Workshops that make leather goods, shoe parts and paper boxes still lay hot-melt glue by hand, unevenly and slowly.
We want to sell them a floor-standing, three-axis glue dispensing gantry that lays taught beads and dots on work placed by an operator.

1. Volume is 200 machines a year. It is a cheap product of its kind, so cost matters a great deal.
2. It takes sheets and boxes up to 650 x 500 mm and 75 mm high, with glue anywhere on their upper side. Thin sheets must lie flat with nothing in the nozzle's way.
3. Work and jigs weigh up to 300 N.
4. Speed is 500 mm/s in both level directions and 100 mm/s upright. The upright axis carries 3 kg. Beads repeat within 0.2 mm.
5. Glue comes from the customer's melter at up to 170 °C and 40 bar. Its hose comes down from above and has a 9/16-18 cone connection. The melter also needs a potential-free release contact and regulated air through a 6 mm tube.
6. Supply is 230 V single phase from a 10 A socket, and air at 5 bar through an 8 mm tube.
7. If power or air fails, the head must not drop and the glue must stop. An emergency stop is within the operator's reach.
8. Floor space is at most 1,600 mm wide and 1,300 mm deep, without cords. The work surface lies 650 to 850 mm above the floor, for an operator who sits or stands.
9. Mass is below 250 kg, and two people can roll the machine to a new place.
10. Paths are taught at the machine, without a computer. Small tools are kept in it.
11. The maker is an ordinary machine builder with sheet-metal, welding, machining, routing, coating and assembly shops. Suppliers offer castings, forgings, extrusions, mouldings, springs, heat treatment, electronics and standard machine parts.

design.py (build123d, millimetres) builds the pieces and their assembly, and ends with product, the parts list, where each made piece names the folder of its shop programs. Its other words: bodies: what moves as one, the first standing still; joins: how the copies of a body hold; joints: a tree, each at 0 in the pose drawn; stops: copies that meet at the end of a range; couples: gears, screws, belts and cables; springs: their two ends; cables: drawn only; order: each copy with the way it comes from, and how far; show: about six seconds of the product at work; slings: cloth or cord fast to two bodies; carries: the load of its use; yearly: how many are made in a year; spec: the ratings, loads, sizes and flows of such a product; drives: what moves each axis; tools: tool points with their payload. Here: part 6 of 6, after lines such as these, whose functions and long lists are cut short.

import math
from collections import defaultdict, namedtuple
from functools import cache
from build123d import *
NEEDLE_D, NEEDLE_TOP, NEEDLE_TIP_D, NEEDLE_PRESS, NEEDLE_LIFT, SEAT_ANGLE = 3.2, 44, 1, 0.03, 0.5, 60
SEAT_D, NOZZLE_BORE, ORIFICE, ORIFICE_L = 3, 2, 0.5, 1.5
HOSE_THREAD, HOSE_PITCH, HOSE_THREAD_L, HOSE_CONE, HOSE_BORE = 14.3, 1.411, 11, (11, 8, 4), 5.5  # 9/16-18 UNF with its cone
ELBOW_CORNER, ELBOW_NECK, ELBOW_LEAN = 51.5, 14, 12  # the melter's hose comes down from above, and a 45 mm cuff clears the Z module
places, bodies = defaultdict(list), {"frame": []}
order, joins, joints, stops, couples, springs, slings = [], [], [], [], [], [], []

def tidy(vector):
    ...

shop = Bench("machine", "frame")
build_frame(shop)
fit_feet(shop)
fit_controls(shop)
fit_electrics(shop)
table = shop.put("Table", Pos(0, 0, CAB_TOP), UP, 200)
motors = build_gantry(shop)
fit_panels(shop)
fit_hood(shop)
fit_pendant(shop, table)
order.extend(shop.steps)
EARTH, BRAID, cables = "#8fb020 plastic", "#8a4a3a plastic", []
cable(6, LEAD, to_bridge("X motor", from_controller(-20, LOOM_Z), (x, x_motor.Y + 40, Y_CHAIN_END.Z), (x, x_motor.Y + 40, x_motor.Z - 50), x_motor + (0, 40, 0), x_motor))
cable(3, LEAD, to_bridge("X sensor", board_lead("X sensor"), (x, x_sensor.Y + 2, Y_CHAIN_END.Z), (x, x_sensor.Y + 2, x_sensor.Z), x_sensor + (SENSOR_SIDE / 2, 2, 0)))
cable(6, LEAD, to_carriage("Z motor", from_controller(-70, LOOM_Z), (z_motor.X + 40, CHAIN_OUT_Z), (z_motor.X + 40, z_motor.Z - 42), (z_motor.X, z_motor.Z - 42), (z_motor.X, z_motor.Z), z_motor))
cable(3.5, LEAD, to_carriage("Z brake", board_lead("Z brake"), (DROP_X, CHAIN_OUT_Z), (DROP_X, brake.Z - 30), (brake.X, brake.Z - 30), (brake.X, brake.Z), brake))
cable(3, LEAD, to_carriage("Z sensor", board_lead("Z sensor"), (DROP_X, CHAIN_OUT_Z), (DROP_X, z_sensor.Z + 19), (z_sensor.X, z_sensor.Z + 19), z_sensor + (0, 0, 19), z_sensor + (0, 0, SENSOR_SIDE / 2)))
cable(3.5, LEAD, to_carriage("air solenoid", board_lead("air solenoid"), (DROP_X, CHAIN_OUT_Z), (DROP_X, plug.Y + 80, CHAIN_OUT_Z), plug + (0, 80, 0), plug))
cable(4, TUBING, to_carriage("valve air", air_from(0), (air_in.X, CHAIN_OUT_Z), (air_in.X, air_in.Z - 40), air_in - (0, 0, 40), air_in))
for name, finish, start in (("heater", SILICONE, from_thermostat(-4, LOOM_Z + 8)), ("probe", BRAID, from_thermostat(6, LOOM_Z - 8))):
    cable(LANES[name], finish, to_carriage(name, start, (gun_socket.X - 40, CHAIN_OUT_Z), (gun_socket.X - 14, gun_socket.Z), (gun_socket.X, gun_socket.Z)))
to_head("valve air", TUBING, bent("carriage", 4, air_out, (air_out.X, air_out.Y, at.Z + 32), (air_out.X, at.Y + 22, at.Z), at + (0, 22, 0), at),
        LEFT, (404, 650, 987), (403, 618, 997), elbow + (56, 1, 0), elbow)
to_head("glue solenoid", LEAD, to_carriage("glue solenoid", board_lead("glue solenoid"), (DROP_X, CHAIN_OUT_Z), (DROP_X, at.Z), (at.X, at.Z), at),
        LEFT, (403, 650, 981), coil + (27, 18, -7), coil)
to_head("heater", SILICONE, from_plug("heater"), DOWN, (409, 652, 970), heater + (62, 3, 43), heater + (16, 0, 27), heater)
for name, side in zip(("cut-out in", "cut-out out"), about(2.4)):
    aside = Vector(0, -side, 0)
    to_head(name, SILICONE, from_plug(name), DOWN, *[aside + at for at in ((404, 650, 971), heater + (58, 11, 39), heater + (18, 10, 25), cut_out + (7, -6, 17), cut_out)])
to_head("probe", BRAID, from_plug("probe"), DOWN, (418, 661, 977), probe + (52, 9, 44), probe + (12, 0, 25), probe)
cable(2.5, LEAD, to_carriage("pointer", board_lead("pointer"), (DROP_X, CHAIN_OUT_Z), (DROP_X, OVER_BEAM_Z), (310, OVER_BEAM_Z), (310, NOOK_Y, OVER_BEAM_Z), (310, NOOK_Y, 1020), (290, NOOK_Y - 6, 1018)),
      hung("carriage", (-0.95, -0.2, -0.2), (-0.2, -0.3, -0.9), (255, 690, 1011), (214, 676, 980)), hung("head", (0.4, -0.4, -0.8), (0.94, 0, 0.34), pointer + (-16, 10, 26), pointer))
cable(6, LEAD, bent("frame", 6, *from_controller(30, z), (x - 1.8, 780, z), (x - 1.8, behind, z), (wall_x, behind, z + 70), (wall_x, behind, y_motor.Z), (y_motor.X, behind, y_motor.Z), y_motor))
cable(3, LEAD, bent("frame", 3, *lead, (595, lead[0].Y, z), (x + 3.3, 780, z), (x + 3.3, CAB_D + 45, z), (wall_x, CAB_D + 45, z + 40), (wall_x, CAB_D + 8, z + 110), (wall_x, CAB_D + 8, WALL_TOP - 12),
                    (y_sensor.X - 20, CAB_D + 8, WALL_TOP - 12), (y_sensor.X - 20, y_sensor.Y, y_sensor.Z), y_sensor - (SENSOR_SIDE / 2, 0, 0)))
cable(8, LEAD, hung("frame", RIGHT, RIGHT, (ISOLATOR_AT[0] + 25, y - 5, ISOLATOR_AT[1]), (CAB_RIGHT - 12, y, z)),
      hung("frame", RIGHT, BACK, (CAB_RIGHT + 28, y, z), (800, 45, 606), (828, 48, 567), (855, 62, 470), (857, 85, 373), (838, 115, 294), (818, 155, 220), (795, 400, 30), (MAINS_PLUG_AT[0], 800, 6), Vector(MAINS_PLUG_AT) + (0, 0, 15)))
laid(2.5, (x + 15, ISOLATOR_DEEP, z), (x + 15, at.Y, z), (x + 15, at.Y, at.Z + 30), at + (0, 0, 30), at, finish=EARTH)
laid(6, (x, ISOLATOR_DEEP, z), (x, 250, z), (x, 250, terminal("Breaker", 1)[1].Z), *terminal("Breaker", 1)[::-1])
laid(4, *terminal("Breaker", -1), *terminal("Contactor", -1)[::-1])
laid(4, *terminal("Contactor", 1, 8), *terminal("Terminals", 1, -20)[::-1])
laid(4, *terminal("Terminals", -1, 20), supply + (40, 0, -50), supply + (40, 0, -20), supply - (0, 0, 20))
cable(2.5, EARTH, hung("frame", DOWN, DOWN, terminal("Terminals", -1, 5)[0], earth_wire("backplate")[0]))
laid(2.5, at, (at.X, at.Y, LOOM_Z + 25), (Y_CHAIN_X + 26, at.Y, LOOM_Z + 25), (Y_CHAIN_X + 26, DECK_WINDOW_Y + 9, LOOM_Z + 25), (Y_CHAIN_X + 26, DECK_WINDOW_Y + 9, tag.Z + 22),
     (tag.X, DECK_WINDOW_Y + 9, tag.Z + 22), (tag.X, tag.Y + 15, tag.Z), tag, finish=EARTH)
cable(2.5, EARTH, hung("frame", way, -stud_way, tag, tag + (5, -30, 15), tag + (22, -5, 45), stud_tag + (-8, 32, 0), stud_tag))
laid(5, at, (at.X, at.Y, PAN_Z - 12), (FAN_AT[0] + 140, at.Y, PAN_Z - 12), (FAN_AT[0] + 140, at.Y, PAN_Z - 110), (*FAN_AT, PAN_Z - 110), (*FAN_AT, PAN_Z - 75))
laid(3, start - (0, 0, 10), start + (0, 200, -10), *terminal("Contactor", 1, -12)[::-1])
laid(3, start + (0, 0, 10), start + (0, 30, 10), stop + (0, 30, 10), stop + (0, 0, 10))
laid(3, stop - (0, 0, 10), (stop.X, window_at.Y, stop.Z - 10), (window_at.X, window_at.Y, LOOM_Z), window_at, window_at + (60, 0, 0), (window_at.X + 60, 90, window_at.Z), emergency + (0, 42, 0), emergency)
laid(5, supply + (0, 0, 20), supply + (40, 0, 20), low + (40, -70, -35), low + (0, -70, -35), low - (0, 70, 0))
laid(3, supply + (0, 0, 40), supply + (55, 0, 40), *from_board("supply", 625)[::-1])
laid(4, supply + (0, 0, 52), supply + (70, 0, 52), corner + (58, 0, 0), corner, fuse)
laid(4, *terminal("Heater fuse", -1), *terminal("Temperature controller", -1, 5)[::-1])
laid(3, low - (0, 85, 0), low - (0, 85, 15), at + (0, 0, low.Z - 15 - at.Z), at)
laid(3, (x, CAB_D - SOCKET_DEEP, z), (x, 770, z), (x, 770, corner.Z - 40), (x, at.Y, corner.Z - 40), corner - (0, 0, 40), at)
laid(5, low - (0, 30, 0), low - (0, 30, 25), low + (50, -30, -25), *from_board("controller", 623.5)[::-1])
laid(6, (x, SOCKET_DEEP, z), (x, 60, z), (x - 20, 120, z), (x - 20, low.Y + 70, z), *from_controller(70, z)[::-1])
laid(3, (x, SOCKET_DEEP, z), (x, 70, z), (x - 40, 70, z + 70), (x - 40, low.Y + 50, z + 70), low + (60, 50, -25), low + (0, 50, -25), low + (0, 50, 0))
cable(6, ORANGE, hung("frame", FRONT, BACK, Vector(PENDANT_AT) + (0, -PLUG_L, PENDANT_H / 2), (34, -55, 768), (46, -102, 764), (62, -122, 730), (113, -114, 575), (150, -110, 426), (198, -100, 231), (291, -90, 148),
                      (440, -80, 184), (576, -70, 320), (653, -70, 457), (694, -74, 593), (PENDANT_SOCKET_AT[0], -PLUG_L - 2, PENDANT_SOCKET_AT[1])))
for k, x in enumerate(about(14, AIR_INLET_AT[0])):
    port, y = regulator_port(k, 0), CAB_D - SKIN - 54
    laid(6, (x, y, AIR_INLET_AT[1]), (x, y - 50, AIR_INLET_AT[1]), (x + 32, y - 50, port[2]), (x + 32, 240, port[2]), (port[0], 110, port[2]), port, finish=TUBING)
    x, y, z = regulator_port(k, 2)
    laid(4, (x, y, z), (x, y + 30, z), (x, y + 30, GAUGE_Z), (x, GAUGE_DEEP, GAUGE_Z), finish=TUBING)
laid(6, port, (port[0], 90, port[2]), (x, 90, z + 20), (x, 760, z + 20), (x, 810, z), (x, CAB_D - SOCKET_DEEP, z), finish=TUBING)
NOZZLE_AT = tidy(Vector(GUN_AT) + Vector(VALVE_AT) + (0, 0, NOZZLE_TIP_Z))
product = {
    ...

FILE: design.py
    # 230 V, 3.2 A: mains plug > isolator > breaker C10 > contactor > terminals > power supply and suction fan. Mains stays inside the cabinet and the hood.
    #   Earth: cord > the isolator's earth terminal > terminals; terminals > backplate; terminals > frame, at the deck; deck > hood. Each has a screw or stud of its own.
    #   The contactor's coil is latched by the green button and dropped by the red one or the emergency stop. That cuts the drives and the heater, closes the Z brake,
    #   vents the valve's air, and opens the third pole, a potential-free contact that releases the melter's pump through the rear socket.
    # 24 V, 25 A from the power supply:
    #   controller, with three stepper drivers: Y motor 4.2 A (rear gland), X motor 3 A (Y chain), Z motor 3 A (both chains); pendant 0.1 A; foot switch input
    #   valve board, on four outputs of the controller: glue solenoid 0.2 A, air solenoid 0.13 A, Z brake 0.17 A, pointer 0.01 A (both chains)
    #   valve board, to three inputs of the controller: home sensors 0.01 A each, Y (rear gland), X (Y chain), Z (both chains)
    #   heater fuse 10 A > temperature controller, set from the pendant to 190 C at most > both chains > gun socket and plug > cut-out > heater 8.3 A; the Pt100 comes back the same way
    # Air, 5 bar: filter > left regulator > air valve on the top bracket > glue solenoid; filter > right regulator > rear outlet, for the melter's pump.
    # Glue: the melter and its heated hose are a machine of their own. The hose hangs from the melter's boom to a clamp on the Z carriage, and ends on the gun's elbow.
    "cables": cables,
    "order": order,
    "carries": [{"on": [table], "newtons": 300}],
    "show": [{"move": {"x": -80, "y": -20}, "seconds": 0.8},
             {"move": {"z": -55}, "seconds": 0.6},
             {"move": {"needle": NEEDLE_LIFT}, "seconds": 0.1},
             {"move": {"x": -480}, "seconds": 0.9},
             {"move": {"y": -340}, "seconds": 0.9},
             {"move": {"x": -80}, "seconds": 0.9},
             {"move": {"y": -20}, "seconds": 0.9},
             {"move": {"needle": 0}, "seconds": 0.1},
             {"move": {"z": 0}, "seconds": 0.6},
             {"move": {"x": 0, "y": 0}, "seconds": 0.7}],
    "spec": {"grams": 195000,
             "volts": 230, "watts": 740, "hot": {"Heater-1": 200},
             "loads": [{"in": "Valve body-1", "bar": 40}],
             "flows": [{"of": "hot-melt glue", "bar": 40, "in": tidy((places["Glue elbow"][0] * Pos(0, ELBOW_NECK + HOSE_THREAD_L, ELBOW_CORNER)).position), "out": tidy(Vector(NOZZLE_AT) + (0, 0, ORIFICE_L / 2)),
                        "open": {"needle": NEEDLE_LIFT}, "shut": {"needle": 0}}]},
}
